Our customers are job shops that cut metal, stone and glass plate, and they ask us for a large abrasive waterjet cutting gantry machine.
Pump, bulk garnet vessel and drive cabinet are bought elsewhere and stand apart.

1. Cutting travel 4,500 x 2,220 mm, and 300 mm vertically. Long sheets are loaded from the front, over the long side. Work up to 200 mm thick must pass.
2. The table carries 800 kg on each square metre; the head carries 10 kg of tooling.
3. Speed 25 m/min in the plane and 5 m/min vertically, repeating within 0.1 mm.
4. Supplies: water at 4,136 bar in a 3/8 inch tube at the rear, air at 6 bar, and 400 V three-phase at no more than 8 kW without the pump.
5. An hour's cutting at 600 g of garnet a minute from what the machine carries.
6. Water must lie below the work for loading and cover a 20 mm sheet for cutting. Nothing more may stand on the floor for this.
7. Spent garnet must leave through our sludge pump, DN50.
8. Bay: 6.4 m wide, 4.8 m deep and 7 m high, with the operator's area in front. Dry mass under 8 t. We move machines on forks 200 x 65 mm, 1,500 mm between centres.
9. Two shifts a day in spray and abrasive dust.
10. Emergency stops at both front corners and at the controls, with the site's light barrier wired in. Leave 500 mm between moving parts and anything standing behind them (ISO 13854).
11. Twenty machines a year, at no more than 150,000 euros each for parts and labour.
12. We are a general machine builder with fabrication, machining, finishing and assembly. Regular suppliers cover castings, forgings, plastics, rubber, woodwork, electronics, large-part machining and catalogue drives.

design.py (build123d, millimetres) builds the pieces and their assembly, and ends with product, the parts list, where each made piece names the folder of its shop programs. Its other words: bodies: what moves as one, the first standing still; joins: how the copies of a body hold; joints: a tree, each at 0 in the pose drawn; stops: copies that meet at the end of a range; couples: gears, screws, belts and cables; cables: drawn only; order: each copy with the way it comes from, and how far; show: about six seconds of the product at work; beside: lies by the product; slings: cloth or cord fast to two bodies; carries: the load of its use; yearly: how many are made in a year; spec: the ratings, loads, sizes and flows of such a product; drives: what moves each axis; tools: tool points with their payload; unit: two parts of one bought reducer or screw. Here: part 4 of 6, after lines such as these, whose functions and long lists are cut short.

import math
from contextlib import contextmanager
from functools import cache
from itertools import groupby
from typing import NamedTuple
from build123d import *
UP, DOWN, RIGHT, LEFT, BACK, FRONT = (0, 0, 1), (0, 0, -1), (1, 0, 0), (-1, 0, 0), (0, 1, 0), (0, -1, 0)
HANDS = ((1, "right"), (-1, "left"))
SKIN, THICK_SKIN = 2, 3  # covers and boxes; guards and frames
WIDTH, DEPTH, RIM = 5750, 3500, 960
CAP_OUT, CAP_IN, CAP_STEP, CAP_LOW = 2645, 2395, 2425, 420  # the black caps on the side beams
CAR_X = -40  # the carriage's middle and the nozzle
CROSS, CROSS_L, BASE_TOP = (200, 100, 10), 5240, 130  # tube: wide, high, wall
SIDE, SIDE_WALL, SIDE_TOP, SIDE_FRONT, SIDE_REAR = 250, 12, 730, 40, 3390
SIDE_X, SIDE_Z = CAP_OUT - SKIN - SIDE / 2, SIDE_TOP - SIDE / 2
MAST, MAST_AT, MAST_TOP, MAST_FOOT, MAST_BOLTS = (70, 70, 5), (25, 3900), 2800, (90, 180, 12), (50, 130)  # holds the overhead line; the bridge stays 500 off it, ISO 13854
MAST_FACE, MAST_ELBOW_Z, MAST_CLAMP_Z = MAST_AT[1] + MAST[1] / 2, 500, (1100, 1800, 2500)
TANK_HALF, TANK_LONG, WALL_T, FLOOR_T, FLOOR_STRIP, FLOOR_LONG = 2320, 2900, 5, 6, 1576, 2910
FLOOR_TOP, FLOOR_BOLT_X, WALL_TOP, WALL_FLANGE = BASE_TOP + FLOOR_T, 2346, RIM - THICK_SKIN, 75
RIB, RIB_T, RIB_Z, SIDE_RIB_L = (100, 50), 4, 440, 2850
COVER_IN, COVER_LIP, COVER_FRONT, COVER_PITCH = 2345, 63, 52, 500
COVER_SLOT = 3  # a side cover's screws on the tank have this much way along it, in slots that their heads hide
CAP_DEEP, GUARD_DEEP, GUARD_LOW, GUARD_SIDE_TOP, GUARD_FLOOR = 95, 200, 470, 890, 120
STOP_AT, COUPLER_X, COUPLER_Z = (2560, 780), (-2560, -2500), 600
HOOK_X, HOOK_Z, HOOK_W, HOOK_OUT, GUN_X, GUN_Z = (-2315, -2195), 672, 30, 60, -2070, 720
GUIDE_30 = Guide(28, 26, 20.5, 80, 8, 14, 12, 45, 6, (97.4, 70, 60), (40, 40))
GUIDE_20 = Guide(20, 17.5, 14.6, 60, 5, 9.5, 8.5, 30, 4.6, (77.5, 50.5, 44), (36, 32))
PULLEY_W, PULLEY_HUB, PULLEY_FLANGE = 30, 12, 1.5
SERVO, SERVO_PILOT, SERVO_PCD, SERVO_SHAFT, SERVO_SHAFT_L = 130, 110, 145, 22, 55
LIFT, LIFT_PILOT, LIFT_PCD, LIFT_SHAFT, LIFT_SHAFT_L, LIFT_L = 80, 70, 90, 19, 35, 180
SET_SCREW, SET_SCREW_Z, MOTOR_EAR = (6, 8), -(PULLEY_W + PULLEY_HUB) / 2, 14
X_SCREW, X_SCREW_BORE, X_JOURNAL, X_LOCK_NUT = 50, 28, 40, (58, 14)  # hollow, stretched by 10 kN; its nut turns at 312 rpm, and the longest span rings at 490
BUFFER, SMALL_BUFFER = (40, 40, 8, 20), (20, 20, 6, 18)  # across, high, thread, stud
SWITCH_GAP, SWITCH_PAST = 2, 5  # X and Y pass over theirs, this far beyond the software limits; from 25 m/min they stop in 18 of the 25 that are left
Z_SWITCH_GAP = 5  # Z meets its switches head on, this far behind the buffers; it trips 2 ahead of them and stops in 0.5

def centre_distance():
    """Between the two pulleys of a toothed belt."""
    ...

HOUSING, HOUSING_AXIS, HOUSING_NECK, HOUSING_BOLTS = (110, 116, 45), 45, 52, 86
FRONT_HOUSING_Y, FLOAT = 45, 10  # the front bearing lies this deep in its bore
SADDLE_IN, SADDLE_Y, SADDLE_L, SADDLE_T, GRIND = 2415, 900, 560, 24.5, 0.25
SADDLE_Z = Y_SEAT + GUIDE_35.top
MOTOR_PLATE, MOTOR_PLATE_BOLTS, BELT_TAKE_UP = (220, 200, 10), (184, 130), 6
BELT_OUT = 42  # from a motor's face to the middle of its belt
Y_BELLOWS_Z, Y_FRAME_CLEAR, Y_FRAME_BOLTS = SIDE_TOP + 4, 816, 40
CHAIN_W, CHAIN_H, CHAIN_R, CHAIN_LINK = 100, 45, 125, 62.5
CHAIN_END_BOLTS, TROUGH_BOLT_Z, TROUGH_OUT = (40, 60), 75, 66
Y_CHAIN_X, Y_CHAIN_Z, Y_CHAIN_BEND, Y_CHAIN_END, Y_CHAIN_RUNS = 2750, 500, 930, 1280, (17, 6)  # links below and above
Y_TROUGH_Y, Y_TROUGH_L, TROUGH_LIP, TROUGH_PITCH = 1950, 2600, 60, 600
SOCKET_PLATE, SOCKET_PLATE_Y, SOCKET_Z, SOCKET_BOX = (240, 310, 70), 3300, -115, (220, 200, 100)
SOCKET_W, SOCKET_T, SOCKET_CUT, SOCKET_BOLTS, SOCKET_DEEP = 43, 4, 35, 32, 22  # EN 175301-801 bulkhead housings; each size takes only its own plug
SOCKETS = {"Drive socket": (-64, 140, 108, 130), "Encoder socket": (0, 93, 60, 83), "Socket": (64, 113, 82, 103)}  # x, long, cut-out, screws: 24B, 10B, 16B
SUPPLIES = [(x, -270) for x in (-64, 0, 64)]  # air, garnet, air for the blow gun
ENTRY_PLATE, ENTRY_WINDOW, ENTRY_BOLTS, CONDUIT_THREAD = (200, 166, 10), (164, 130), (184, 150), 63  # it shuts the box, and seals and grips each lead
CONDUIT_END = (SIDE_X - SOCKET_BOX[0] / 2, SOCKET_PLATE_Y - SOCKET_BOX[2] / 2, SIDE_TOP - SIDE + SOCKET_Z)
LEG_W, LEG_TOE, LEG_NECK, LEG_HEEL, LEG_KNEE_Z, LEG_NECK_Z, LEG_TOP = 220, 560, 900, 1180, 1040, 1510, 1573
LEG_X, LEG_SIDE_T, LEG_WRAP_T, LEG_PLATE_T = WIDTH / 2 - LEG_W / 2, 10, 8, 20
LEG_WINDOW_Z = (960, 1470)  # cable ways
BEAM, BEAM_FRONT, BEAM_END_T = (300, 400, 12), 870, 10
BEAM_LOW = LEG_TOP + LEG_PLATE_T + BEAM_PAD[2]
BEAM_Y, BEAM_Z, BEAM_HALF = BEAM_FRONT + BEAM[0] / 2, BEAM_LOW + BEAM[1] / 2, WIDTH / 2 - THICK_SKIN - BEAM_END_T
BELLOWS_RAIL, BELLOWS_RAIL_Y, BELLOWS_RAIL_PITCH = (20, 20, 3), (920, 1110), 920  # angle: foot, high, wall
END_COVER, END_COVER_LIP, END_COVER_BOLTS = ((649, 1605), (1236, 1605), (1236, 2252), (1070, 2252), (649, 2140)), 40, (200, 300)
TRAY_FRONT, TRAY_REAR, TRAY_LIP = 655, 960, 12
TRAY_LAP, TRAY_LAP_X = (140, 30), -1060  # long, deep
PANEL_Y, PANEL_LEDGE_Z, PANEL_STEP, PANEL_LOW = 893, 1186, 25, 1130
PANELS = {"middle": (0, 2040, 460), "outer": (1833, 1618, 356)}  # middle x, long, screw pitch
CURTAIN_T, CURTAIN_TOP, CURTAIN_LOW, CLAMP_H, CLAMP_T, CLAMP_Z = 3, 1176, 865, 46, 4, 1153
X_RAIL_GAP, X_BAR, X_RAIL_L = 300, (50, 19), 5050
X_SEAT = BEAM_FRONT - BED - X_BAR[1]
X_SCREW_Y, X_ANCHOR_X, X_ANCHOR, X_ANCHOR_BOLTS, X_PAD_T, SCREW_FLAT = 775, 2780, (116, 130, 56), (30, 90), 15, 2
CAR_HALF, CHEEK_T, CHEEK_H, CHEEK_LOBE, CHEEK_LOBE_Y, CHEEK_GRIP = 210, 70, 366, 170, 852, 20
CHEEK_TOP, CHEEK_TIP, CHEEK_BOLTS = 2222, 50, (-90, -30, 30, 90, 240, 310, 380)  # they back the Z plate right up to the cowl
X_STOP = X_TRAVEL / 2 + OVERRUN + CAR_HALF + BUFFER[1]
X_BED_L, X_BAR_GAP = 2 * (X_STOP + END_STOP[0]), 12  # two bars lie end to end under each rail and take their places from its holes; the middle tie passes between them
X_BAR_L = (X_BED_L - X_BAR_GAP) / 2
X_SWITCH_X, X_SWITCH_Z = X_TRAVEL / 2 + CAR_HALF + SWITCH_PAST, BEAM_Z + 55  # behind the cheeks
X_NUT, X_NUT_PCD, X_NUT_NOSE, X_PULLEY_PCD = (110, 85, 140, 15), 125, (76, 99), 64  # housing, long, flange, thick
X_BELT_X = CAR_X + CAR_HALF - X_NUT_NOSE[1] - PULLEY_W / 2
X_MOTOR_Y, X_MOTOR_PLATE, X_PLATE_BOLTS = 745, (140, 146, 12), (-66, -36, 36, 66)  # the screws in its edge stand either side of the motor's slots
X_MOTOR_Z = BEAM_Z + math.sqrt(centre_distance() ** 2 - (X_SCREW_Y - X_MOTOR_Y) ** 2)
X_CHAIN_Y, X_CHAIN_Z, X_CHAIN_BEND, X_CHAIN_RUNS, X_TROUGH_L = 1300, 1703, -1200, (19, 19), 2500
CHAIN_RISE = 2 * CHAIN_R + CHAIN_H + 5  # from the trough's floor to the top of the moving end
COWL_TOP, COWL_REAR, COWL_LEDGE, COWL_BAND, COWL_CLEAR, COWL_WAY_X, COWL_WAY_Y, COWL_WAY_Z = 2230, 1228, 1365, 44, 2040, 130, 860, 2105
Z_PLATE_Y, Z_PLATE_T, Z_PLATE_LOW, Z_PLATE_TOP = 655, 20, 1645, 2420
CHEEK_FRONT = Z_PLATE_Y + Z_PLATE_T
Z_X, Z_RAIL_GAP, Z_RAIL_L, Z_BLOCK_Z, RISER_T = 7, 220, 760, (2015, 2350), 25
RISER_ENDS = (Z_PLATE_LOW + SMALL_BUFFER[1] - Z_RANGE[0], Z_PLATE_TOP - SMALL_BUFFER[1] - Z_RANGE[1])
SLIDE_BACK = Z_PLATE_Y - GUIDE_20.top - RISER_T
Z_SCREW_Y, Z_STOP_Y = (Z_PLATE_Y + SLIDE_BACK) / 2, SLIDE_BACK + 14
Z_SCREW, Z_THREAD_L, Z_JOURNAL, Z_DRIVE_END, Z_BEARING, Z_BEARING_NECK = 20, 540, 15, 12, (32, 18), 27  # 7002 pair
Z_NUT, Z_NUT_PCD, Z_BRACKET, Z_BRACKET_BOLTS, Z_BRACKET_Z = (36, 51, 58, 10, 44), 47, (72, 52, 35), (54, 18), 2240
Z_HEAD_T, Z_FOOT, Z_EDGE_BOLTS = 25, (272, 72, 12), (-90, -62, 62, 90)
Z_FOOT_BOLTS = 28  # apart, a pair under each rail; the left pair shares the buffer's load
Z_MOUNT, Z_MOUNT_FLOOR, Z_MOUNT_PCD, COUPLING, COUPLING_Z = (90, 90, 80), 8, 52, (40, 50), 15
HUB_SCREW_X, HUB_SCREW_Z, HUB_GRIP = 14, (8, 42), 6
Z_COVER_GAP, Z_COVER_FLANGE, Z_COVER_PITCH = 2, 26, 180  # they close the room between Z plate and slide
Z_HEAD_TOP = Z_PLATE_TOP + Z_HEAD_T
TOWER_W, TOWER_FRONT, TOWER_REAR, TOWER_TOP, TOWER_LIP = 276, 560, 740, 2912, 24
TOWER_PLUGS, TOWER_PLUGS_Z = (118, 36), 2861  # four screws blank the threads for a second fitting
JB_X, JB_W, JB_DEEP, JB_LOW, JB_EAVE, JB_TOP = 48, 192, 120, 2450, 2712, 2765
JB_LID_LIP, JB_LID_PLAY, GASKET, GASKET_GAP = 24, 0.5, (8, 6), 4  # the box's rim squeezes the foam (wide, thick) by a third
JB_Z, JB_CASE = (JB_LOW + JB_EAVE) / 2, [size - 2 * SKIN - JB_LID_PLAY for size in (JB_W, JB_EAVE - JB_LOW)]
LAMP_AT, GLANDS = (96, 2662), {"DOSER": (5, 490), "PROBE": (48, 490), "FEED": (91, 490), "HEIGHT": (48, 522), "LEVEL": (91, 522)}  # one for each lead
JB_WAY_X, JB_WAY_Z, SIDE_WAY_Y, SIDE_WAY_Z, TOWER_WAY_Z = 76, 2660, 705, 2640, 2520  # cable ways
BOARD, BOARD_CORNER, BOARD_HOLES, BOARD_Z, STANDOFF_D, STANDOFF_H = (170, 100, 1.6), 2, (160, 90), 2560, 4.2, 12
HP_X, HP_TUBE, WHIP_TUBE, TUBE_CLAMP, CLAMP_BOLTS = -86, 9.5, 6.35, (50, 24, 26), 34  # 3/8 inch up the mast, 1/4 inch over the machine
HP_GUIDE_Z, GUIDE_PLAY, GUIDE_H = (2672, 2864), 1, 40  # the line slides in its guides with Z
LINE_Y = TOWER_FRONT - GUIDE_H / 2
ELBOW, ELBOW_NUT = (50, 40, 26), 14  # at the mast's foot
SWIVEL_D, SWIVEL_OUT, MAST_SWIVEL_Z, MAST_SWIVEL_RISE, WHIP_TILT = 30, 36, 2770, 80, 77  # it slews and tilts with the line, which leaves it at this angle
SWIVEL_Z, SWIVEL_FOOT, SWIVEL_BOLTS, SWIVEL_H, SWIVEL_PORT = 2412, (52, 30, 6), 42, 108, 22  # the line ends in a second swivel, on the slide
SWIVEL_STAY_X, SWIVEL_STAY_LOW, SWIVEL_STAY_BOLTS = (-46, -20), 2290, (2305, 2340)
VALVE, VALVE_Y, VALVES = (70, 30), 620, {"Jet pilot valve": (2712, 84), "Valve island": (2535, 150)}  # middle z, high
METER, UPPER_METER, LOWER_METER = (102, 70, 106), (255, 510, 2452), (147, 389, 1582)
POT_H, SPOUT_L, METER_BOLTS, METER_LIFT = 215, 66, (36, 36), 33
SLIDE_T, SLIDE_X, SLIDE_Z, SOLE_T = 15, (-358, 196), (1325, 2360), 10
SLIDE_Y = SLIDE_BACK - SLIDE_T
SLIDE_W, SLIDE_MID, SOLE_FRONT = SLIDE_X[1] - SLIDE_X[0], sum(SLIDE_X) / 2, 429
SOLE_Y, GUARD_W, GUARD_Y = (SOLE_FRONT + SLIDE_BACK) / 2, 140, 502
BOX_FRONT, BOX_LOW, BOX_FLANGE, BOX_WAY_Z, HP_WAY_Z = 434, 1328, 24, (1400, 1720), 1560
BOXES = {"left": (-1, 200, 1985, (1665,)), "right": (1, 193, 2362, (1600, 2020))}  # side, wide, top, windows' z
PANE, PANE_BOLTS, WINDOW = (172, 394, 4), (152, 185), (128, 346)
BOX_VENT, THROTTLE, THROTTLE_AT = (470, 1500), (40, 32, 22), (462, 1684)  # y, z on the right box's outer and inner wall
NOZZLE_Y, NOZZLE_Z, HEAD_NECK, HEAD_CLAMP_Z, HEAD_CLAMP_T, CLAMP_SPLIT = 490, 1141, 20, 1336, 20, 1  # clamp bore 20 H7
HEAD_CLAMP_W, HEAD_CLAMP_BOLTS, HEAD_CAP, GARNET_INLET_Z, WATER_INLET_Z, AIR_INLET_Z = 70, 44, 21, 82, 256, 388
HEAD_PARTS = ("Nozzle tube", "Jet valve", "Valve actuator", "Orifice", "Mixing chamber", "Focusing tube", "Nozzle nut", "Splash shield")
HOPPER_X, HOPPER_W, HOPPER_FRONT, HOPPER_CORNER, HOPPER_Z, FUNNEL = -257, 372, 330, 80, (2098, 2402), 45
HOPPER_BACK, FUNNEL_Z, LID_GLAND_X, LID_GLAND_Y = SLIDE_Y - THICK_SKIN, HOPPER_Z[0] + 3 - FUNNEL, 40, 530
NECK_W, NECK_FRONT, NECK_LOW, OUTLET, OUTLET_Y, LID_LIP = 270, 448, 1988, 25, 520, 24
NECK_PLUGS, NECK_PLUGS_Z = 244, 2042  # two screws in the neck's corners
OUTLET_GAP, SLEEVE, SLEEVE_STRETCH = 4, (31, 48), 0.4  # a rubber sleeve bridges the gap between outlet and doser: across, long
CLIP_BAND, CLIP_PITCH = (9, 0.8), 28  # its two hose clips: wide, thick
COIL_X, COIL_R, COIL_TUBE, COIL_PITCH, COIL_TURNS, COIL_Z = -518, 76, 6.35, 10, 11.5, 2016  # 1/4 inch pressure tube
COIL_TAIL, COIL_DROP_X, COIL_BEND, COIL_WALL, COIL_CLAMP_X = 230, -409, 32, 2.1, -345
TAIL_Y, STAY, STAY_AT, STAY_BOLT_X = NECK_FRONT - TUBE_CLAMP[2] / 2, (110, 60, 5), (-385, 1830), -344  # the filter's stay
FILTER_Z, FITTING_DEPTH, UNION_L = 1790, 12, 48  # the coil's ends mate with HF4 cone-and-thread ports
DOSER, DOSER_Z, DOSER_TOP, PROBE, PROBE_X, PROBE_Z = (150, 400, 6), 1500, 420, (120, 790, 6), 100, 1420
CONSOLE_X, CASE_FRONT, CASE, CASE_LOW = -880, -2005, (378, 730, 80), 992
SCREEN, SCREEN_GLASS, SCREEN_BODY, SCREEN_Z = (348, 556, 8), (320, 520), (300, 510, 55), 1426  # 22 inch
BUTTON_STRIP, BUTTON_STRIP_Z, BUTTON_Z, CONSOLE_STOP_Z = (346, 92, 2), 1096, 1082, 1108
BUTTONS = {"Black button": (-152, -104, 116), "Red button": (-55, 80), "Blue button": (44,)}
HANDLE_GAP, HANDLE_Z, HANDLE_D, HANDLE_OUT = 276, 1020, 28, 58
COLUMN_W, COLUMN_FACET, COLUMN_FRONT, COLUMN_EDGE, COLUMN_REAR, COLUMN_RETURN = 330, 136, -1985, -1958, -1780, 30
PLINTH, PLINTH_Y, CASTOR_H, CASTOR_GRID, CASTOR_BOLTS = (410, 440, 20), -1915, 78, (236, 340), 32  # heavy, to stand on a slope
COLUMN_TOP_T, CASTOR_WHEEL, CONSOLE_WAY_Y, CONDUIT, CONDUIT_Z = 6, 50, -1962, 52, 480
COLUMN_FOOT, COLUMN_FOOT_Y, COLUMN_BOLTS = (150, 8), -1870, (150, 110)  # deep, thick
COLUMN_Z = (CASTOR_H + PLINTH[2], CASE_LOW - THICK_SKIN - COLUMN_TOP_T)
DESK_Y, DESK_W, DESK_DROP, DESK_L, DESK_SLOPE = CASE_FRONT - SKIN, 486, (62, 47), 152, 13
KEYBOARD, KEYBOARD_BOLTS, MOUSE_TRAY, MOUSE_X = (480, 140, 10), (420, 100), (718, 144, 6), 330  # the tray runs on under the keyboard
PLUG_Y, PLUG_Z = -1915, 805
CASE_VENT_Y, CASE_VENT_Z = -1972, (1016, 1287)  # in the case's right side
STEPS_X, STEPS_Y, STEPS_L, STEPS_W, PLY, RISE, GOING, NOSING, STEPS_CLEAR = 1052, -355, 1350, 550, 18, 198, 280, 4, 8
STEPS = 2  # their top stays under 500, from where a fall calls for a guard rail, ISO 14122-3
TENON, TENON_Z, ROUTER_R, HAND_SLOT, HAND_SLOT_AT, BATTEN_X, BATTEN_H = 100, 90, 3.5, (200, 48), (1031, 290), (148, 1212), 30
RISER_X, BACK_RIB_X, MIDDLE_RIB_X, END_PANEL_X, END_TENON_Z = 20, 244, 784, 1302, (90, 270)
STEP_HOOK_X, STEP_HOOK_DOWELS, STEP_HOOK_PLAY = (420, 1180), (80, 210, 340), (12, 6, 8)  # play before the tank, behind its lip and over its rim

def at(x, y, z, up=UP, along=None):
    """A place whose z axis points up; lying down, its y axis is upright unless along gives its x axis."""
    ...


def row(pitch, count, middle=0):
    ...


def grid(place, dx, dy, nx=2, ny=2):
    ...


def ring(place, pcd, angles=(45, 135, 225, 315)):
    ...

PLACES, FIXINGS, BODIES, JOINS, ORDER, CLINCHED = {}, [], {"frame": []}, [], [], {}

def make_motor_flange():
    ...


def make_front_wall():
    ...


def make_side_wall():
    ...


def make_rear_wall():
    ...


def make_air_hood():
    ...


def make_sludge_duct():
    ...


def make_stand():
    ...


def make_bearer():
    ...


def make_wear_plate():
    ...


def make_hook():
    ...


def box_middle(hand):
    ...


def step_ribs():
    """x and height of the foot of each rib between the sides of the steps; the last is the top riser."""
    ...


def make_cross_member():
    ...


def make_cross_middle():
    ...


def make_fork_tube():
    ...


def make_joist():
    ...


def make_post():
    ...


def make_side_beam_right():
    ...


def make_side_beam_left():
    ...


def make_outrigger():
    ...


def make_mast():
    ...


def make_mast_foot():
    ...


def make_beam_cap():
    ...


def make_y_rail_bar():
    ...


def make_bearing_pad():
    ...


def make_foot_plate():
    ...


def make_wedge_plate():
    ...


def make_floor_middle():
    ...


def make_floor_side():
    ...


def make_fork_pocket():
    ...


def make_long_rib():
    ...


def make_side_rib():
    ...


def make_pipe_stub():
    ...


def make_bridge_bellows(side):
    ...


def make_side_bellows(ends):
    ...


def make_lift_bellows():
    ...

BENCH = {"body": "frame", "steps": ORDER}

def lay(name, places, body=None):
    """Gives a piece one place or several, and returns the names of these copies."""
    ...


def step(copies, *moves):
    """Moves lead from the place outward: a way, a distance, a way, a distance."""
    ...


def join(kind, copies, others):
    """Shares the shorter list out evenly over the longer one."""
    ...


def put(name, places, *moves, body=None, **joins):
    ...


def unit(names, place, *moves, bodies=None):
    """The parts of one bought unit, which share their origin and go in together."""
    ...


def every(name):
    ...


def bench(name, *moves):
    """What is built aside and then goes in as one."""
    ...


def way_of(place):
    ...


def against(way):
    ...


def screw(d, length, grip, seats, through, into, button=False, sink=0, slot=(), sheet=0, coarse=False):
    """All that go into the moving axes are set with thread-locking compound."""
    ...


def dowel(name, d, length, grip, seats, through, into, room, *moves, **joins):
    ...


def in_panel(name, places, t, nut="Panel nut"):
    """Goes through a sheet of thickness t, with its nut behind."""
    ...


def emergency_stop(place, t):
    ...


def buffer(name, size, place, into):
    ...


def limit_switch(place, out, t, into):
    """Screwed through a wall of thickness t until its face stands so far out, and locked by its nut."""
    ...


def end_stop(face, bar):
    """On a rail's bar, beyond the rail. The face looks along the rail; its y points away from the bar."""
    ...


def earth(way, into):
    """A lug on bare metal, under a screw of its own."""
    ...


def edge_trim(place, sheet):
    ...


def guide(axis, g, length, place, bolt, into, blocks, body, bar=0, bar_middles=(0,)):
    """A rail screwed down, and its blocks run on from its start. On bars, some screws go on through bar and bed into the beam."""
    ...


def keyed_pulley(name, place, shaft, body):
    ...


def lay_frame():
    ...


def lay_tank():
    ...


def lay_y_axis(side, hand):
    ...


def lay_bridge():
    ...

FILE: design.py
def lay_splash_panels():
    BENCH["body"], under = "bridge", BEAM_LOW - SKIN
    with bench("drip tray", DOWN, 18, FRONT, 900):
        put("Tray lap", at(TRAY_LAP_X, TRAY_FRONT, BEAM_LOW, RIGHT), DOWN, 60, weld=put("Drip tray", at(0, TRAY_FRONT, BEAM_LOW, RIGHT)))
    for kind, side in (("middle", 1), ("outer", 1), ("outer", -1)):
        (x, long, pitch), face = PANELS[kind], PANEL_Y + PANEL_STEP
        with bench(f"splash panel {kind} {side}", DOWN, 20, FRONT, 900):
            put(f"Splash panel {kind}", at(side * x, PANEL_Y, under, RIGHT))
            put(f"Curtain {kind}", at(side * x, face - CURTAIN_T / 2, CURTAIN_TOP, (0, -side, 0)), FRONT, 60)
            put(f"Clamp strip {kind}", at(side * x, face - CURTAIN_T, CLAMP_Z, FRONT), FRONT, 60)
            bolts = [at(u, face + SKIN, CLAMP_Z, FRONT) for u in row(pitch, 5, side * x)]
            screw(6, 16, SKIN + CURTAIN_T + CLAMP_T, bolts, (f"Splash panel {kind}", f"Curtain {kind}", f"Clamp strip {kind}"), "", button=True)
            put("Nut M6", [seat * Rot(180, 0, 0) for seat in bolts], BACK, 30)
        screw(6, 12, 2 * SKIN, [at(u, PANEL_Y + 35, BEAM_LOW, DOWN) for u in row(pitch - 20, 5, side * x)], (f"Splash panel {kind}", "Drip tray"), "Bridge beam", button=True)


def lay_x_axis():
    BENCH["body"], seats = "bridge", []
    for z in row(X_RAIL_GAP, 2, BEAM_Z):
        seats += guide("X", GUIDE_30, X_RAIL_L, at(0, X_SEAT, z, FRONT), 50, "Bridge beam", row(2 * CAR_HALF - CHEEK_T, 2, CAR_X), "carriage", X_BAR[1], row(X_BAR_L + X_BAR_GAP, 2))

    def cheek(side, *moves):
        put("Cheek", at(CAR_X + side * (CAR_HALF - CHEEK_T / 2) + CHEEK_T / 2, X_SCREW_Y, BEAM_Z, RIGHT), *moves)
        screw(8, 30, CHEEK_GRIP, [p for p in seats if (p.position.X - CAR_X) * side > 0], "Cheek", "X block", sink=X_SEAT - GUIDE_30.top - CHEEK_FRONT - CHEEK_GRIP)

    BENCH["body"] = "carriage"
    mouth, along = at(CAR_X + CAR_HALF, X_SCREW_Y, BEAM_Z, RIGHT), Vector(0, X_SCREW_Y - X_MOTOR_Y, BEAM_Z - X_MOTOR_Z).normalized()
    belt, face = at(X_BELT_X, X_MOTOR_Y, X_MOTOR_Z, RIGHT, along), at(X_BELT_X - BELT_OUT, X_MOTOR_Y, X_MOTOR_Z, RIGHT)
    pulley = belt * Pos(centre_distance(), 0)
    cheek(1, FRONT, 300)
    step(lay("X screw", at(0, X_SCREW_Y, BEAM_Z, RIGHT), "bridge") + lay("X nut", mouth, "X nut") + lay("X nut bearing", mouth), RIGHT, WIDTH)
    screw(6, 25, X_NUT[3], ring(mouth, X_NUT_PCD, range(30, 360, 60)), "X nut bearing", "Cheek")
    BENCH["body"] = "X nut"
    put("X nut pulley", pulley, LEFT, WIDTH / 2 + 200)
    screw(6, 40, PULLEY_W, ring(pulley * at(0, 0, PULLEY_W / 2, DOWN), X_PULLEY_PCD, range(0, 360, 60)), "X nut pulley", "X nut")
    BENCH["body"] = "carriage"
    cheek(-1, LEFT, WIDTH / 2)
    with bench("Z plate", FRONT, 400):
        put("Z plate", at(CAR_X, CHEEK_FRONT, (Z_PLATE_LOW + Z_PLATE_TOP) / 2, FRONT))
        put("Z foot", at(Z_X, CHEEK_FRONT - Z_FOOT[1] / 2, Z_PLATE_LOW - Z_FOOT[2]), FRONT, 200)
        screw(6, 25, Z_FOOT[2], [at(x, Z_PLATE_Y + Z_PLATE_T / 2, Z_PLATE_LOW, DOWN) for rail in row(Z_RAIL_GAP, 2, Z_X) for x in row(Z_FOOT_BOLTS, 2, rail)], "Z foot", "Z plate")
        put("X motor plate", face, BACK, 100)
        screw(6, 25, Z_PLATE_T - 6.5, [at(face.position.X + X_MOTOR_PLATE[2] / 2, CHEEK_FRONT, X_MOTOR_Z + z, FRONT) for z in X_PLATE_BOLTS], "Z plate", "X motor plate", sink=6.5)
        step(lay("X motor", face) + lay("X motor rotor", belt * Pos(0, 0, -BELT_OUT), "X rotor"), LEFT, 300)
        screw(8, 25, X_MOTOR_PLATE[2], ring(face, SERVO_PCD), "X motor plate", "X motor", slot=(0, BELT_TAKE_UP, 0))
        keyed_pulley("Motor pulley", belt, SERVO_SHAFT, "X rotor")
    screw(8, 30, Z_PLATE_T - 8.5, [at(x, CHEEK_FRONT, BEAM_Z + z, FRONT) for x in row(2 * CAR_HALF - CHEEK_T, 2, CAR_X) for z in CHEEK_BOLTS], "Z plate", "Cheek", sink=8.5)
    BENCH["steps"].append({"put": lay("Belt", belt), "in_place": "threaded"})  # over the screw's free end and through the left cheek
    BENCH["body"] = "bridge"
    for side, _ in HANDS:
        out, deep = (side, 0, 0), X_ANCHOR[0]
        put("Screw anchor", at(side * (X_ANCHOR_X - X_ANCHOR[2] / 2), X_SCREW_Y, BEAM_Z, against(out), BACK), out, 200)
        screw(12, 130, deep, grid(at(side * X_ANCHOR_X, BEAM_FRONT - X_PAD_T, BEAM_Z, FRONT), *X_ANCHOR_BOLTS), "Screw anchor", "Anchor pad")
        put("Lock nut M40", at(side * (X_ANCHOR_X + X_ANCHOR[2] / 2), X_SCREW_Y, BEAM_Z, out), out, 100)
        put("Set screw M10x20", at(side * X_ANCHOR_X, X_SCREW_Y - X_JOURNAL / 2 + SCREW_FLAT - 20, BEAM_Z, FRONT), FRONT, 40)
        end_stop(at(side * X_STOP, X_SEAT, BEAM_Z + X_RAIL_GAP / 2, against(out), (0, 0, -side)), "X rail bar")
        limit_switch(at(side * X_SWITCH_X, BEAM_FRONT, X_SWITCH_Z, FRONT), BEAM_FRONT - CHEEK_LOBE_Y - SWITCH_GAP, BEAM[2], "Bridge beam")
        put("Cable gland", at(side * X_SWITCH_X, BEAM_FRONT + BEAM[0], X_SWITCH_Z, BACK), BACK, 30)
    earth(BACK, "Bridge beam")
    put("Bellows rail", [at(0, y, BEAM_LOW + BEAM[1], RIGHT) for y in BELLOWS_RAIL_Y], UP, 100)
    screw(5, 12, BELLOWS_RAIL[2], [at(x, y + 12, BEAM_LOW + BEAM[1]) for y in BELLOWS_RAIL_Y for x in row(BELLOWS_RAIL_PITCH, 7)], "Bellows rail", "Bridge beam", button=True)
    for z in LEG_WINDOW_Z:
        edge_trim(at(LEG_X, LEG_HEEL, z, BACK), every("Leg back")[:1])
    BENCH["body"] = "carriage"
    with bench("cowl", UP, 700):
        cowl = put("Cowl", at(CAR_X, COWL_REAR - THICK_SKIN, X_CHAIN_Z + CHAIN_RISE, RIGHT))
        for side, _ in HANDS:
            put("Carriage frame", at(CAR_X + side * (CAR_HALF + THICK_SKIN / 2), X_SCREW_Y, BEAM_Z, RIGHT), (side, 0, 0), 60, weld=cowl)
        for place in (at(CAR_X, COWL_WAY_Y, COWL_TOP), at(CAR_X + COWL_WAY_X, COWL_REAR, COWL_WAY_Z, BACK), at(CAR_X + COWL_WAY_X, X_CHAIN_Y, X_CHAIN_Z + CHAIN_RISE, DOWN)):
            edge_trim(place, cowl)
    screw(5, 12, THICK_SKIN, [at(CAR_X + s * CAR_HALF, CHEEK_FRONT + 15, z, (s, 0, 0)) for s, _ in HANDS for z in row(100, 3, BEAM_Z)], "Carriage frame", "Cheek", button=True)
    earth(BACK, "Z plate")


def lay_z_axis():
    BENCH["body"], rail_z, riser_z, seats = "carriage", (Z_PLATE_LOW + Z_PLATE_TOP) / 2, sum(RISER_ENDS) / 2, []
    rails, head, nut = row(Z_RAIL_GAP, 2, Z_X), at(Z_X, Z_SCREW_Y, Z_HEAD_TOP), at(Z_X, Z_SCREW_Y, Z_BRACKET_Z, UP, LEFT)
    for x in rails:
        seats += guide("Z", GUIDE_20, Z_RAIL_L, at(x, Z_PLATE_Y, rail_z, FRONT, DOWN), 20, "Z plate", [rail_z - z for z in Z_BLOCK_Z], "slide")
    put("Z head", head, UP, 100)
    screw(8, 45, Z_HEAD_T, [at(Z_X + u, Z_PLATE_Y + Z_PLATE_T / 2, Z_PLATE_TOP) for u in Z_EDGE_BOLTS], "Z head", "Z plate")
    for name, z, way, t in (("Z foot", Z_PLATE_LOW, UP, Z_FOOT[2]), ("Z head", Z_PLATE_TOP, DOWN, Z_HEAD_T)):
        buffer("Small buffer", SMALL_BUFFER, at(rails[0], Z_STOP_Y, z, way), name)
        limit_switch(at(rails[1], Z_STOP_Y, z, way), SMALL_BUFFER[1] - Z_SWITCH_GAP, t, name)
    shoulder, motor = head * Pos(0, 0, -Z_BEARING[1]), head * at(0, 0, Z_MOUNT[2], DOWN)
    unit(("Z bearing outer", "Z bearing inner"), shoulder, UP, 60, bodies=(None, "Z screw"))
    BENCH["body"] = "slide"
    with bench("Z screw", DOWN, 80, FRONT, 300):
        step(lay("Z screw", shoulder, "Z screw") + lay("Z nut", nut))
        put("Z nut bracket", nut, DOWN, 400)
        screw(6, 20, Z_NUT[3], ring(nut, Z_NUT_PCD), "Z nut", "Z nut bracket")
    BENCH["body"] = "carriage"
    put("Lock nut M15", head, UP, 60, body="Z screw")
    put("Motor mount", head, UP, 100)
    screw(5, 20, Z_MOUNT_FLOOR, ring(head, Z_MOUNT_PCD), "Motor mount", "Z head")
    coupling = put("Coupling", head * Pos(0, 0, COUPLING_Z), UP, 120, body="Z screw", clamp=every("Z screw"))
    join("clamp", coupling, unit(("Z motor", "Z motor rotor"), motor, UP, 100, bodies=(None, "Z screw"))[1:])
    screw(5, 25, MOTOR_EAR, ring(head * Pos(0, 0, Z_MOUNT[2]), LIFT_PCD), "Z motor", "Motor mount")
    put("Cap screw M4x16", [head * at(HUB_SCREW_X, -HUB_GRIP, COUPLING_Z + z, FRONT) for z in HUB_SCREW_Z], FRONT, 80, body="Z screw")

    for side, _ in HANDS:
        cover = at(Z_X + side * (Z_FOOT[0] / 2 - SKIN), Z_PLATE_Y, rail_z, (0, 0, -side), (side, 0, 0))
        put("Z cover", cover, FRONT, 100)
        screw(5, 12, SKIN, [cover * at(Z_COVER_FLANGE - 10, 0, z, BACK) for z in row(Z_COVER_PITCH, 5)], "Z cover", "Z plate", button=True)

    BENCH["body"] = "slide"
    put("Riser", [at(x, SLIDE_BACK + RISER_T, riser_z, FRONT) for x in rails], FRONT, 100)
    screw(5, 25, RISER_T - 5.5, seats, "Riser", "Z block", sink=5.5)
    put("Slide", at(SLIDE_MID, SLIDE_BACK, sum(SLIDE_Z) / 2, FRONT), FRONT, 200)
    screw(6, 25, SLIDE_T - 6.5, grid(at(Z_X, SLIDE_BACK, riser_z, FRONT), Z_RAIL_GAP, 80, 2, 4), "Slide", "Riser", sink=6.5)
    screw(6, 20, SLIDE_T - 6.5, grid(at(Z_X, SLIDE_BACK, Z_BRACKET_Z - Z_BRACKET[2] / 2, FRONT), *Z_BRACKET_BOLTS), "Slide", "Z nut bracket", sink=6.5)
    put("Lift axis bellows", at(Z_X, SLIDE_Y + 1, (SLIDE_Z[1] + Z_PLATE_TOP) / 2), FRONT, 200, body="carriage", glue=every("Z head") + every("Slide"))  # by hook-and-loop tape


def on_mast(name, z):
    place = at(MAST_AT[0], MAST_FACE, z, BACK)
    put(name, place, BACK, 60)
    screw(5, 35, ELBOW[2], [place * Pos(u, -8) for u in row(CLAMP_BOLTS, 2)], name, "Mast")


def lay_head():
    BENCH["body"], neck = "slide", at(CAR_X, NOZZLE_Y, HEAD_CLAMP_Z)
    put("Filter stay", at(STAY_AT[0], SLIDE_BACK, STAY_AT[1], BACK), BACK, 30, LEFT, 200)
    screw(5, 20, SLIDE_T, [at(STAY_BOLT_X, SLIDE_BACK, z, FRONT) for z in row(30, 2, STAY_AT[1])], "Slide", "Filter stay")
    with bench("hopper", FRONT, 400):
        back = put("Hopper back", at(HOPPER_X, SLIDE_Y, HOPPER_Z[0], FRONT))
        funnel = put("Hopper funnel", at(HOPPER_X, HOPPER_BACK, FUNNEL_Z), FRONT, 100, weld=back)
        shell = put("Hopper shell", at(HOPPER_X, HOPPER_BACK, HOPPER_Z[0]), UP, 400, weld=back + funnel)
        outlet = put("Hopper outlet", at(HOPPER_X, OUTLET_Y, FUNNEL_Z, DOWN), DOWN, 100, weld=funnel)
        put("Hopper neck", at(HOPPER_X, HOPPER_BACK, NECK_LOW), FRONT, 200, weld=back + funnel)
    screw(6, 16, THICK_SKIN, [at(HOPPER_X + (HOPPER_W + BOX_FLANGE) / 2, SLIDE_Y, z, FRONT) for z in row(84, 4, 2200)], "Hopper back", "Slide", button=True)
    screw(6, 25, SLIDE_T, [at(SLIDE_X[0] + 28, SLIDE_Y, z, BACK) for z in row(168, 2, 2240)], "Slide", "Hopper back", sheet=THICK_SKIN)
    screw(6, 12, 0, [at(x, NECK_FRONT, NECK_PLUGS_Z, FRONT) for x in row(NECK_PLUGS, 2, HOPPER_X)], (), "Hopper neck", button=True, sheet=SKIN)
    with bench("hopper lid", UP, 14, FRONT, 400):
        put("Hopper lid", at(HOPPER_X, HOPPER_BACK, HOPPER_Z[1] + SKIN, DOWN), rests=shell)
        in_panel("Purge restrictor", [at(HOPPER_X + LID_GLAND_X, LID_GLAND_Y, HOPPER_Z[1] + SKIN)], SKIN)
    gap = at(HOPPER_X, OUTLET_Y, DOSER_Z + DOSER_TOP + OUTLET_GAP / 2)
    sleeve = put("Outlet sleeve", gap, DOWN, 60, press=outlet)
    for z in row(-CLIP_PITCH, 2):
        put("Hose clip", gap * Pos(0, 0, z), DOWN, 60, clamp=sleeve)
    for parts, x, z, (wide, high, t) in ((("Doser", "Doser motor"), HOPPER_X, DOSER_Z, DOSER), (("Probe", "Probe valves"), PROBE_X, PROBE_Z, PROBE)):
        unit(parts, at(x, SLIDE_Y, z, FRONT), DOWN, 40, FRONT, 200)
        screw(6, 16, t, grid(at(x, SLIDE_Y, z + high / 2, FRONT), wide - 24, high - 20), parts[0], "Slide", coarse=True)
    join("press", sleeve, every("Doser"))

    for hand, (side, wide, top, windows) in BOXES.items():
        x, name, heights = box_middle(hand), f"Head box {hand}", row((top - BOX_LOW) / 4 - 10, 4, (top + BOX_LOW) / 2)
        put(name, at(x, BOX_FRONT, BOX_LOW), FRONT, 300)
        put("Grommet", [at(x - side * wide / 2, OUTLET_Y, z, (-side, 0, 0)) for z in BOX_WAY_Z], (-side, 0, 0), 12)
        screw(5, 12, SKIN, [at(x - side * (wide / 2 + BOX_FLANGE / 2 + 2), SLIDE_Y, z, FRONT) for z in heights], name, "Slide", button=True)
        screw(5, 12, SKIN, [at(SLIDE_X[side > 0], SLIDE_Y + SLIDE_T / 2, z, (side, 0, 0)) for z in heights], name, "Slide", button=True)
        if side > 0:
            in_panel("Vent plug", [at(x + wide / 2, *BOX_VENT, RIGHT)], SKIN)
            throttle = at(x - wide / 2, *THROTTLE_AT, LEFT)
            put("Probe throttle", throttle, FRONT, 100)
            screw(4, 30, THROTTLE[2], [throttle * Pos(u, 0) for u in row(THROTTLE[0] - 12, 2)], "Probe throttle", name, sheet=SKIN)
        put("Pane", [at(x, BOX_FRONT, z, FRONT) for z in windows], FRONT, 60)
        screw(4, 10, PANE[2], [seat for z in windows for seat in grid(at(x, BOX_FRONT, z, FRONT), *PANE_BOLTS, 2, 3)], "Pane", name, button=True, sheet=SKIN)

    put("Head clamp", neck, FRONT, 200)
    screw(6, 30, SLIDE_T, [at(x, SLIDE_Y, HEAD_CLAMP_Z, BACK) for x in row(HEAD_CLAMP_BOLTS, 2, CAR_X)], "Slide", "Head clamp")
    head = unit(HEAD_PARTS, at(CAR_X, NOZZLE_Y, NOZZLE_Z), FRONT, 200)
    put("Head cap", neck * Rot(0, 0, 180), FRONT, 100, clamp=head[:1])
    join("press", every("Splash shield"), every("Focusing tube"))
    screw(6, 35, HEAD_CAP + CLAMP_SPLIT / 2, [at(x, NOZZLE_Y + CLAMP_SPLIT / 2, HEAD_CLAMP_Z, FRONT) for x in row(HEAD_CLAMP_BOLTS, 2, CAR_X)], "Head cap", "Head clamp")
    put("Sole", at(SLIDE_MID, SOLE_Y, SLIDE_Z[0] - SOLE_T), DOWN, 250)
    screw(6, 25, SOLE_T, [at(x, SLIDE_Y + SLIDE_T / 2, SLIDE_Z[0], DOWN) for x in row(160, 4, SLIDE_MID)], "Sole", "Slide")
    for hand in BOXES:
        x = box_middle(hand)
        guard = put(f"Guard {hand}", at(x, GUARD_Y, SLIDE_Z[0] - SOLE_T, RIGHT), DOWN, 100)
        screw(5, 10, SKIN, grid(at(x, GUARD_Y, SLIDE_Z[0] - SOLE_T, DOWN), 120, 90), f"Guard {hand}", "Sole", button=True)
        put(f"Guard skirt {hand}", [at(x, y, SLIDE_Z[0] - SOLE_T, RIGHT) for y in row(GUARD_W - SKIN, 2, GUARD_Y)], DOWN, 40, glue=guard)

    x, y, z = LOWER_METER
    outside = SLIDE_X[1] + SKIN
    with bench("lower meter", FRONT, 200):
        put("Lower meter bracket", at(outside + THICK_SKIN, y + METER[1] / 2, z, DOWN, LEFT))
        unit(("Lower meter", "Lower meter glass", "Lower meter spout", "Lower meter pot"), at(x, y, z), FRONT, 100)
        screw(4, 10, THICK_SKIN, grid(at(x, y + METER[1] / 2, z, BACK), *METER_BOLTS), "Lower meter bracket", "Lower meter", button=True)
    screw(4, 8, THICK_SKIN, grid(at(outside, BOX_FRONT + 35, z, RIGHT), 30, 50), "Lower meter bracket", "Head box right", button=True, sheet=SKIN)

    swivel = at(HP_X, LINE_Y, SWIVEL_Z)
    put("Swivel stay", at(HP_X, SLIDE_Y, SWIVEL_Z, RIGHT), FRONT, 400)
    screw(5, 12, RIB_T, [at(sum(SWIVEL_STAY_X) / 2, SLIDE_Y, z, FRONT) for z in SWIVEL_STAY_BOLTS], "Swivel stay", "Slide", button=True)
    put("Head swivel", swivel, UP, 60)
    screw(4, 10, SWIVEL_FOOT[2], [swivel * Pos(u, 0) for u in row(SWIVEL_BOLTS, 2)], "Head swivel", "Swivel stay")

    on_neck, on_stay = at(COIL_CLAMP_X, NECK_FRONT, COIL_Z, FRONT, UP), at(COIL_DROP_X, SLIDE_BACK, STAY_AT[1], FRONT)
    with bench("pressure coil", FRONT, 300):
        coil = put("Pressure coil", at(COIL_X, TAIL_Y + COIL_R, COIL_Z))
        for seat, way in ((on_neck, RIGHT), (on_stay, DOWN)):  # each clamp's two halves are drawn as one
            put("Coil clamp", seat, way, 100, clamp=coil)
        tips = at(COIL_X + COIL_TAIL, TAIL_Y, COIL_Z, LEFT), at(COIL_DROP_X, TAIL_Y + 2 * COIL_R, FILTER_Z - FITTING_DEPTH)
        for name in ("Gland nut", "Tube collar"):
            for tip in tips:
                put(name, tip, against(way_of(tip)), 40)
        put("Coil union", tips[0], RIGHT, 60)
        put("Filter", tips[1] * Pos(0, 0, FITTING_DEPTH), DOWN, 60)
    for seat, into, sheet in ((on_neck, "Hopper neck", SKIN), (on_stay, "Filter stay", 0)):
        screw(4, 30, TUBE_CLAMP[2], [seat * Pos(u, 0) for u in row(CLAMP_BOLTS, 2)], "Coil clamp", into, sheet=sheet)


def lay_tower():
    BENCH["body"], head_z, wall = "carriage", Z_PLATE_TOP + Z_HEAD_T / 2, TOWER_W / 2
    put("Tower", at(Z_X, TOWER_FRONT, Z_PLATE_TOP), UP, 500)
    for s, _ in HANDS:
        put("Grommet", at(Z_X + s * wall, SIDE_WAY_Y, SIDE_WAY_Z, (s, 0, 0)), (s, 0, 0), 12)
    screw(5, 12, SKIN, [at(Z_X + s * (wall - SKIN), y, head_z, (s, 0, 0)) for s, _ in HANDS for y in row(120, 2, (TOWER_FRONT + TOWER_REAR) / 2)], "Tower", "Z head", button=True)
    edge_trim(at(Z_X, TOWER_REAR, TOWER_WAY_Z, BACK), put("Tower lid", at(Z_X, TOWER_REAR, TOWER_TOP, RIGHT), UP, 500))
    screw(5, 12, SKIN, [at(x, TOWER_REAR - SKIN, head_z, BACK) for x in row(200, 2, Z_X)], "Tower lid", "Z head", button=True)
    screw(4, 8, SKIN, [at(x, TOWER_FRONT, TOWER_TOP - 15, FRONT) for x in row(130, 2, JB_X)], "Tower lid", "Tower", button=True, sheet=SKIN)
    screw(4, 8, 0, grid(at(JB_X, TOWER_FRONT, TOWER_PLUGS_Z, FRONT), *TOWER_PLUGS), (), "Tower", button=True, sheet=SKIN)
    for name, (z, high) in VALVES.items():
        face = at(Z_X - wall, VALVE_Y, z, LEFT)
        put(name, face, LEFT, 60)
        screw(4, 35, VALVE[1], [face * Pos(0, v) for v in row(high - 20, 2)], name, "Tower", sheet=SKIN)

    board, back, lid = at(JB_X, TOWER_FRONT, BOARD_Z, FRONT), at(JB_X, TOWER_FRONT, JB_Z, FRONT), at(JB_X, TOWER_FRONT - JB_DEEP, JB_Z, BACK)
    with bench("junction box", FRONT, 200):
        case = put("Junction box", back)
        in_panel("Beam gland", [at(JB_WAY_X, TOWER_FRONT - SKIN, JB_WAY_Z, FRONT)], SKIN, "Gland lock nut")
        put("Standoff", grid(board, *BOARD_HOLES), BACK, 30, press=case)
        in_panel("Cable gland", [at(x, y, JB_Z - JB_CASE[1] / 2, DOWN) for x, y in GLANDS.values()], SKIN)
        put("Carriage board", board * Pos(0, 0, STANDOFF_H), FRONT, 150)
        screw(3, 6, BOARD[2], grid(board * Pos(0, 0, STANDOFF_H), *BOARD_HOLES), (), "")
    screw(4, 8, SKIN, grid(back, 150, 220), "Junction box", "Tower", button=True, sheet=SKIN)  # with sealing compound
    with bench("junction lid", FRONT, 200):
        put("Lid gasket", lid * Pos(0, 0, SKIN), BACK, 40, glue=put("Junction lid", lid))
        in_panel("Lamp", [at(LAMP_AT[0], TOWER_FRONT - JB_DEEP, LAMP_AT[1], FRONT)], SKIN)
    seats = [at(JB_X + s * JB_CASE[0] / 2, TOWER_FRONT - JB_DEEP + JB_LID_LIP - 8, z, (s, 0, 0)) for s, _ in HANDS for z in row(180, 2, JB_Z)]
    screw(4, 8, SKIN + JB_LID_PLAY / 2, seats, "Junction lid", "Junction box", button=True, sheet=SKIN)
    put("Junction roof", at(JB_X, TOWER_FRONT, JB_EAVE, RIGHT), FRONT, 200)
    screw(4, 8, SKIN, [at(x, TOWER_FRONT, JB_TOP + 20, FRONT) for x in row(150, 2, JB_X)], "Junction roof", "Tower", button=True, sheet=SKIN)

    x, y, z = UPPER_METER
    with bench("upper meter", RIGHT, 200):
        put("Upper meter bracket", at(Z_X + wall, y + METER[1] / 2, z + METER_LIFT))
        unit(("Upper meter", "Upper meter glass", "Upper meter spout", "Upper meter pot", "Pot sensor", "Pot drive"), at(x, y, z), FRONT, 100)
        screw(4, 10, THICK_SKIN, grid(at(x, y + METER[1] / 2, z + METER_LIFT - 10, BACK), *METER_BOLTS), "Upper meter bracket", "Upper meter", button=True)
    screw(4, 8, THICK_SKIN, grid(at(Z_X + wall, TOWER_FRONT + 50, z + METER_LIFT, RIGHT), 60, 50), "Upper meter bracket", "Tower", button=True, sheet=SKIN)

    guides = [at(HP_X, TOWER_FRONT, z, FRONT) for z in HP_GUIDE_Z]
    put("Line guide", guides, FRONT, 60)
    screw(4, 45, GUIDE_H, [place * Pos(u, 0) for place in guides for u in row(CLAMP_BOLTS, 2)], "Line guide", "Tower", sheet=SKIN)


def lay_mast():
    BENCH["body"], (x, y) = "frame", MAST_AT
    with bench("mast", UP, 200):
        foot = put("Mast foot", at(x, y, BASE_TOP))
        put("Mast", at(x, y, (BASE_TOP + MAST_FOOT[2] + MAST_TOP) / 2), UP, 100, weld=foot)
    screw(8, 20, MAST_FOOT[2], grid(at(x, y, BASE_TOP), *MAST_BOLTS), "Mast foot", "Outrigger")
    on_mast("Pressure elbow", MAST_ELBOW_Z)
    on_mast("Mast swivel", MAST_SWIVEL_Z)
    clamps = [at(x, MAST_FACE, z, BACK) for z in MAST_CLAMP_Z]
    put("Mast clamp", clamps, BACK, 60)
    screw(4, 35, TUBE_CLAMP[2], [place * Pos(u, 0) for place in clamps for u in row(CLAMP_BOLTS, 2)], "Mast clamp", "Mast")


def lay_chains():
    BENCH["body"], top = "frame", SIDE_TOP - SIDE
    face, entry = at(SIDE_X, SOCKET_PLATE_Y + THICK_SKIN, top, BACK), at(SIDE_X, SOCKET_PLATE_Y - SOCKET_BOX[2], top + SOCKET_Z, FRONT)
    with bench("socket plate", DOWN, 30, BACK, 400):
        plate = put("Socket plate", at(SIDE_X, SOCKET_PLATE_Y, top, RIGHT))
        put("Socket box", entry * Rot(0, 180, 0), FRONT, 100, weld=plate)
        put("Conduit gland", at(*CONDUIT_END, LEFT), LEFT, 60)
        put("Conduit nut", at(*CONDUIT_END, RIGHT) * Pos(0, 0, SKIN), RIGHT, 60, FRONT, 150)
        for name, (x, _, _, bolts) in SOCKETS.items():
            put(name, face * Pos(x, SOCKET_Z), BACK, 60)
            screw(4, 10, SOCKET_T, grid(face * Pos(x, SOCKET_Z), SOCKET_BOLTS, bolts), name, "Socket plate", sheet=THICK_SKIN)
        put("Entry plate", entry, FRONT, 60)
        screw(5, 16, ENTRY_PLATE[2], grid(entry, *ENTRY_BOLTS), "Entry plate", "Socket box", sheet=SKIN)
        for name, spots in (("Coupler", SUPPLIES[::2]), ("Garnet coupler", SUPPLIES[1:2])):
            in_panel(name, [face * Pos(x, z) for x, z in spots], THICK_SKIN)
    screw(6, 12, THICK_SKIN, grid(at(SIDE_X, SOCKET_PLATE_Y + 44, top, DOWN), 190, 30), "Socket plate", "Side beam right")
    earth(DOWN, "Side beam right")
    y_chain, x_chain = at(Y_CHAIN_X, Y_CHAIN_BEND, Y_CHAIN_Z, RIGHT), at(X_CHAIN_BEND, X_CHAIN_Y, X_CHAIN_Z, FRONT)
    y_wall = [at(SIDE_X + SIDE / 2, y, Y_CHAIN_Z + TROUGH_BOLT_Z, RIGHT) for y in row(TROUGH_PITCH, 5, Y_TROUGH_Y)]
    x_wall = [at(x, BEAM_FRONT + BEAM[0], X_CHAIN_Z + TROUGH_BOLT_Z, BACK) for middle in row(X_TROUGH_L + 1, 2) for x in row(TROUGH_PITCH, 4, middle)]
    for axis, body, out, trough, wall, beam, chain, runs in (
        ("Y", "frame", RIGHT, at(SIDE_X + SIDE / 2, Y_TROUGH_Y, Y_CHAIN_Z, FRONT), y_wall, "Side beam right", y_chain, Y_CHAIN_RUNS),
        ("X", "bridge", BACK, [at(x, BEAM_FRONT + BEAM[0], X_CHAIN_Z, RIGHT) for x in row(X_TROUGH_L + 1, 2)], x_wall, "Bridge beam", x_chain, X_CHAIN_RUNS),
    ):
        BENCH["body"] = body
        put(f"{axis} trough", trough, out, 400)
        screw(6, 12, THICK_SKIN, wall, f"{axis} trough", beam, button=True)
        put(f"{axis} chain", chain, tuple(Plane(chain).x_dir), WIDTH)  # its links roll, and its last is pinned to the chain end; it is drawn rigid
        screw(5, 8, THICK_SKIN, [chain * at(runs[0] * CHAIN_LINK, 0, u, FRONT) for u in row(50, 2)], f"{axis} trough", f"{axis} chain", button=True)
    top = Y_CHAIN_Z + CHAIN_RISE
    put("Chain arm", at(Y_CHAIN_X, LEG_HEEL, top, RIGHT), BACK, 400)
    screw(6, 16, RIB_T, [at(x, LEG_HEEL, SADDLE_Z + SADDLE_T / 2, BACK) for x in row(80, 2, Y_CHAIN_X)], "Chain arm", "Saddle")
    put("Chain end", at(Y_CHAIN_X, Y_CHAIN_END, top, RIGHT), BACK, 400)
    screw(4, 8, RIB_T, grid(at(Y_CHAIN_X, Y_CHAIN_END, top), *CHAIN_END_BOLTS[::-1]), "Chain arm", "Chain end", button=True)
    BENCH["body"], top = "carriage", X_CHAIN_Z + CHAIN_RISE
    put("Chain end", at(CAR_X, X_CHAIN_Y, top, FRONT), RIGHT, 600)
    screw(4, 8, THICK_SKIN, grid(at(CAR_X, X_CHAIN_Y, top), *CHAIN_END_BOLTS), "Cowl", "Chain end", button=True)


def bridge_bellows(side):
    """From the carriage to the end cover."""
    return sorted((CAR_X + side * (CAR_HALF + THICK_SKIN), side * (WIDTH / 2 - THICK_SKIN)))


SIDE_BELLOWS = {
    "front": (FRONT_HOUSING_Y + HOUSING[2] + THICK_SKIN, SADDLE_Y - SADDLE_L / 2 - THICK_SKIN),
    "rear": (SADDLE_Y + SADDLE_L / 2 + THICK_SKIN, SIDE_REAR - HOUSING[2] - THICK_SKIN),
}

def lay_covers():
    for k, (side, hand) in enumerate(HANDS):
        BENCH["body"], out = "bridge", (side, 0, 0)
        bellows = put(f"Bridge bellows {hand}", at(sum(bridge_bellows(side)) / 2, BEAM_Y, BEAM_Z, RIGHT), out, WIDTH / 2, glue=every("Carriage frame")[k : k + 1])
        put(f"End cover {hand}", at(side * WIDTH / 2, BEAM_Y, BEAM_Z, against(out)), out, 100, glue=bellows)
        screw(8, 16, THICK_SKIN, grid(at(side * (BEAM_HALF + BEAM_END_T), BEAM_Y, BEAM_Z, out), *END_COVER_BOLTS), f"End cover {hand}", "Beam end", button=True)

        BENCH["body"], frames, beam = "frame", every("Side frame")[4 * k : 4 * k + 4], f"Side beam {hand}"
        for (end, span), ends in zip(SIDE_BELLOWS.items(), (frames[::2], frames[1::2])):
            put(f"Side beam bellows {end}", at(side * SIDE_X, sum(span) / 2, Y_BELLOWS_Z, FRONT), UP, 300, glue=ends)
        put("Belt guard", at(side * SIDE_X, DEPTH, GUARD_LOW, FRONT), BACK, 300)
        screw(6, 12, SKIN, [at(side * SIDE_X + s * SIDE / 2, SIDE_REAR - 50, z, (s, 0, 0)) for s in (-1, 1) for z in row(130, 2, SIDE_Z)], "Belt guard", beam, button=True)
        cover = f"Side cover {hand}"
        put(cover, at(side * CAP_OUT, (COVER_FRONT + DEPTH - 10) / 2, RIM, (0, -side, 0)), UP, 6, BACK, DEPTH)
        screw(5, 8, THICK_SKIN, [at(side * (COVER_IN + 28), y, WALL_TOP) for y in row(COVER_PITCH, 6, WALL_T + TANK_LONG / 2)], cover, "Side wall", button=True, slot=(0, 0, COVER_SLOT))
        screw(4, 8, THICK_SKIN, [at(x, DEPTH - 35, WALL_TOP) for x in row(160, 2, side * SIDE_X)], cover, "Belt guard", button=True, sheet=SKIN)
        with bench(f"end cap {hand}", FRONT, 300):
            put(f"End cap {hand}", at(side * CAP_OUT, -2 * SKIN, RIM + SKIN, BACK))
            emergency_stop(at(side * STOP_AT[0], -2 * SKIN, STOP_AT[1], FRONT), SKIN)
            if side < 0:
                in_panel("Coupler", [at(x, -2 * SKIN, COUPLER_Z, FRONT) for x in COUPLER_X], SKIN)
        screw(6, 12, SKIN, [at(side * (SIDE_X + SIDE / 2), CAP_DEEP - 24, z, out) for z in row(130, 2, SIDE_Z)], f"End cap {hand}", beam, button=True)
        screw(5, 8, SKIN, [at(x, CAP_DEEP - 24, RIM) for x in row(160, 2, side * SIDE_X)], f"End cap {hand}", cover, button=True, sheet=THICK_SKIN)
    gun = unit(("Blow gun", "Gun lance"), at(GUN_X, -HOOK_OUT / 2, GUN_Z, FRONT), UP, 31, FRONT, 200)
    join("press", gun[1:], gun[:1])
    join("rests", gun[:1], every("Hook")[-1:])


def lay_console():
    x, face, column_y = CONSOLE_X, at(CONSOLE_X, CASE_FRONT, 0, FRONT), (COLUMN_FRONT + COLUMN_REAR) / 2
    slope = at(x, DESK_Y - DESK_DROP[0], CASE_LOW - THICK_SKIN - DESK_DROP[1]) * Rot(DESK_SLOPE, 0, 0) * Pos(0, -DESK_L / 2 - 2)  # the desk's underside
    with bench("console", UP, 300):
        column = put("Column", at(x, COLUMN_FRONT, COLUMN_Z[0]))
        put("Column foot", at(x, COLUMN_FOOT_Y, COLUMN_Z[0]), DOWN, 100, weld=column)
        put("Column top", at(x, column_y, COLUMN_Z[1]), UP, 100, weld=column)
        put("Plinth", at(x, PLINTH_Y, CASTOR_H), DOWN, 100)
        screw(8, 30, PLINTH[2], grid(at(x, COLUMN_FOOT_Y, COLUMN_Z[0], DOWN), *COLUMN_BOLTS), "Plinth", "Column foot")
        castors = grid(at(x, PLINTH_Y, CASTOR_H), *CASTOR_GRID)
        put("Castor", castors, DOWN, 100)  # plate, swivel and wheel are drawn as one, braked
        screw(5, 25, PLINTH[2], [seat for castor in castors for seat in grid(castor, CASTOR_BOLTS, CASTOR_BOLTS)], "Plinth", "Castor", button=True)
        for side, _ in HANDS:
            plug = at(x + side * COLUMN_W / 2, PLUG_Y, PLUG_Z, (side, 0, 0))
            put("Console plug", plug, (side, 0, 0), 100)
            screw(4, 10, 5, [plug * Pos(u, v) for u in row(32, 2) for v in row(70, 2)], "Console plug", "Column", button=True, sheet=SKIN)
        door = at(x, COLUMN_REAR, sum(COLUMN_Z) / 2, BACK)
        with bench("column door", BACK, 100):
            put("Column door", door)
            in_panel("Conduit gland", [at(x, COLUMN_REAR + SKIN, CONDUIT_Z, BACK)], SKIN, "Conduit nut")
        screw(4, 8, SKIN, grid(door, COLUMN_W - COLUMN_RETURN - 4, 380, 2, 3), "Column door", "Column", button=True, sheet=SKIN)
        put("Desk", at(x, DESK_Y, CASE_LOW - THICK_SKIN, RIGHT), UP, 100)
        put("Console case", at(x, CASE_FRONT, CASE_LOW, BACK), UP, 100)
        put("Console grommet", at(x, CONSOLE_WAY_Y, CASE_LOW + THICK_SKIN), UP, 12)
        screw(6, 12, 2 * THICK_SKIN, grid(at(x, CONSOLE_WAY_Y, CASE_LOW - THICK_SKIN), 90, 30, 4), ("Console case", "Desk"), "Column top", button=True)
        in_panel("Vent plug", [at(x + CASE[0] / 2, CASE_VENT_Y, z, RIGHT) for z in CASE_VENT_Z], THICK_SKIN)
        screen = unit(("Screen", "Screen glass"), face * Pos(0, SCREEN_Z), FRONT, 100)
        join("glue", screen[:1], screen[1:])
        screw(4, 8, THICK_SKIN, grid(face * at(0, SCREEN_Z, 0, DOWN), SCREEN[0] - 24, 240, 2, 3), "Console case", "Screen", button=True, coarse=True)
        put("Handle", face * Pos(0, HANDLE_Z), FRONT, 100)
        screw(8, 16, THICK_SKIN, [face * at(u, HANDLE_Z, 0, DOWN) for u in row(HANDLE_GAP, 2)], "Console case", "Handle", button=True)
        put("Button strip", face * Pos(0, BUTTON_STRIP_Z), FRONT, 60)
        emergency_stop(face * Pos(0, CONSOLE_STOP_Z, BUTTON_STRIP[2]), THICK_SKIN + BUTTON_STRIP[2])
        for name, spots in BUTTONS.items():
            in_panel(name, [face * Pos(u, BUTTON_Z, BUTTON_STRIP[2]) for u in spots], THICK_SKIN + BUTTON_STRIP[2], "Contact block")
        back = at(x, CASE_FRONT + CASE[2], CASE_LOW + CASE[1] / 2)
        put("Console back", back, BACK, 100)
        screw(4, 8, THICK_SKIN, [back * at(s * (CASE[0] / 2 - THICK_SKIN), -14, z, (s, 0, 0)) for s, _ in HANDS for z in row(300, 3)], "Console case", "Console back", button=True, sheet=SKIN)
        up, down, under = way_of(slope), against(way_of(slope)), slope * at(0, 0, THICK_SKIN, DOWN)
        put("Keyboard", slope * Pos(0, 0, THICK_SKIN), up, 30, FRONT, 200)
        tray = put("Mouse tray", slope * Pos((MOUSE_TRAY[0] - DESK_W) / 2, 0, -MOUSE_TRAY[2]), down, 60)
        screw(4, 14, THICK_SKIN + MOUSE_TRAY[2], grid(under, *KEYBOARD_BOLTS), ("Mouse tray", "Desk"), "Keyboard", button=True)
        put("Mouse", slope * Pos(MOUSE_X, 10), up, 60, rests=tray)


def lay_steps():
    sides, risers = [at(STEPS_X, y, 0, FRONT) for y in row(STEPS_W - PLY, 2, STEPS_Y)], [at(STEPS_X + x, STEPS_Y, z, RIGHT) for x, z in step_ribs()]
    with bench("steps", UP, 300):
        near = put("Step side", sides[0])
        ribs = put("Step rib", risers[:-1], BACK, 100) + put("Top riser", risers[-1], BACK, 100) + put("End panel", at(STEPS_X + END_PANEL_X, STEPS_Y, 0, RIGHT), BACK, 100)
        far = put("Step side", sides[1], BACK, 100)
        for side in (near, far):
            join("glue", ribs, side)
        for batten in put("Batten", [at(STEPS_X + x, STEPS_Y, BATTEN_H / 2, RIGHT) for x in BATTEN_X], DOWN, 60):
            join("glue", [batten], near + far)
        for k in range(STEPS):
            name, long = ("Top tread", STEPS_L - (STEPS - 1) * GOING + NOSING) if k == STEPS - 1 else ("Tread", GOING)
            tread = at(STEPS_X + k * GOING - NOSING + long / 2, STEPS_Y, (k + 1) * RISE - PLY)
            dowel("Wood dowel", 8, 30, 11, grid(tread, long - 120, STEPS_W - PLY), name, "Step side", 1, glue=near + far + near + far)
            put(name, tread, UP, 60, glue=near + far)
        dowel("Wood dowel", 8, 30, 19, [at(STEPS_X + x, STEPS_Y + STEPS_W / 2, z, BACK) for x in STEP_HOOK_X for z in STEP_HOOK_DOWELS], "Step hook", "Step side", 1, glue=far)
        put("Step hook", [at(STEPS_X + x, 0, 0, RIGHT) for x in STEP_HOOK_X], BACK, 60, glue=far)


lay_frame()
for y_side in HANDS:
    lay_y_axis(*y_side)
lay_tank()
lay_bridge()
lay_splash_panels()
lay_x_axis()
lay_z_axis()
lay_head()
lay_tower()
lay_mast()
lay_chains()
lay_covers()
lay_console()
lay_steps()


def placed(name, part):
    return [place * part for place in PLACES[name]]


if __name__ == "__main__":
    assembly = Compound(children=[
        *placed("Bridge bellows right", make_bridge_bellows(1)),  # Bridge bellows right
        *placed("Bridge bellows left", make_bridge_bellows(-1)),  # Bridge bellows left
        *placed("Side beam bellows front", make_side_bellows(SIDE_BELLOWS["front"])),  # Side beam bellows front
        *placed("Side beam bellows rear", make_side_bellows(SIDE_BELLOWS["rear"])),  # Side beam bellows rear
        *placed("Lift axis bellows", make_lift_bellows()),  # Lift axis bellows
        *placed("Cross member", make_cross_member()),  # Cross member
        *placed("Cross middle", make_cross_middle()),  # Cross middle
        *placed("Fork tube", make_fork_tube()),  # Fork tube
        *placed("Joist", make_joist()),  # Joist
        *placed("Post", make_post()),  # Post
        *placed("Side beam right", make_side_beam_right()),  # Side beam right
        *placed("Side beam left", make_side_beam_left()),  # Side beam left
        *placed("Outrigger", make_outrigger()),  # Outrigger
        *placed("Mast", make_mast()),  # Mast
        *placed("Mast foot", make_mast_foot()),  # Mast foot
        *placed("Beam cap", make_beam_cap()),  # Beam cap
        *placed("Motor flange", make_motor_flange()),  # Motor flange
        *placed("Y rail bar", make_y_rail_bar()),  # Y rail bar
        *placed("Bearing pad", make_bearing_pad()),  # Bearing pad
        *placed("Foot plate", make_foot_plate()),  # Foot plate
        *placed("Wedge plate", make_wedge_plate()),  # Wedge plate
        *placed("Floor middle", make_floor_middle()),  # Floor middle
        *placed("Floor side", make_floor_side()),  # Floor side
        *placed("Fork pocket", make_fork_pocket()),  # Fork pocket
        *placed("Front wall", make_front_wall()),  # Front wall
        *placed("Side wall", make_side_wall()),  # Side wall
        *placed("Rear wall", make_rear_wall()),  # Rear wall
        *placed("Long rib", make_long_rib()),  # Long rib
        *placed("Side rib", make_side_rib()),  # Side rib
        *placed("Pipe stub", make_pipe_stub()),  # Pipe stub
        *placed("Air hood", make_air_hood()),  # Air hood
        *placed("Sludge duct", make_sludge_duct()),  # Sludge duct
        *placed("Stand", make_stand()),  # Stand
        *placed("Hook", make_hook()),  # Hook
        *placed("Wear plate", make_wear_plate()),  # Wear plate
        *placed("Bearer", make_bearer()),  # Bearer
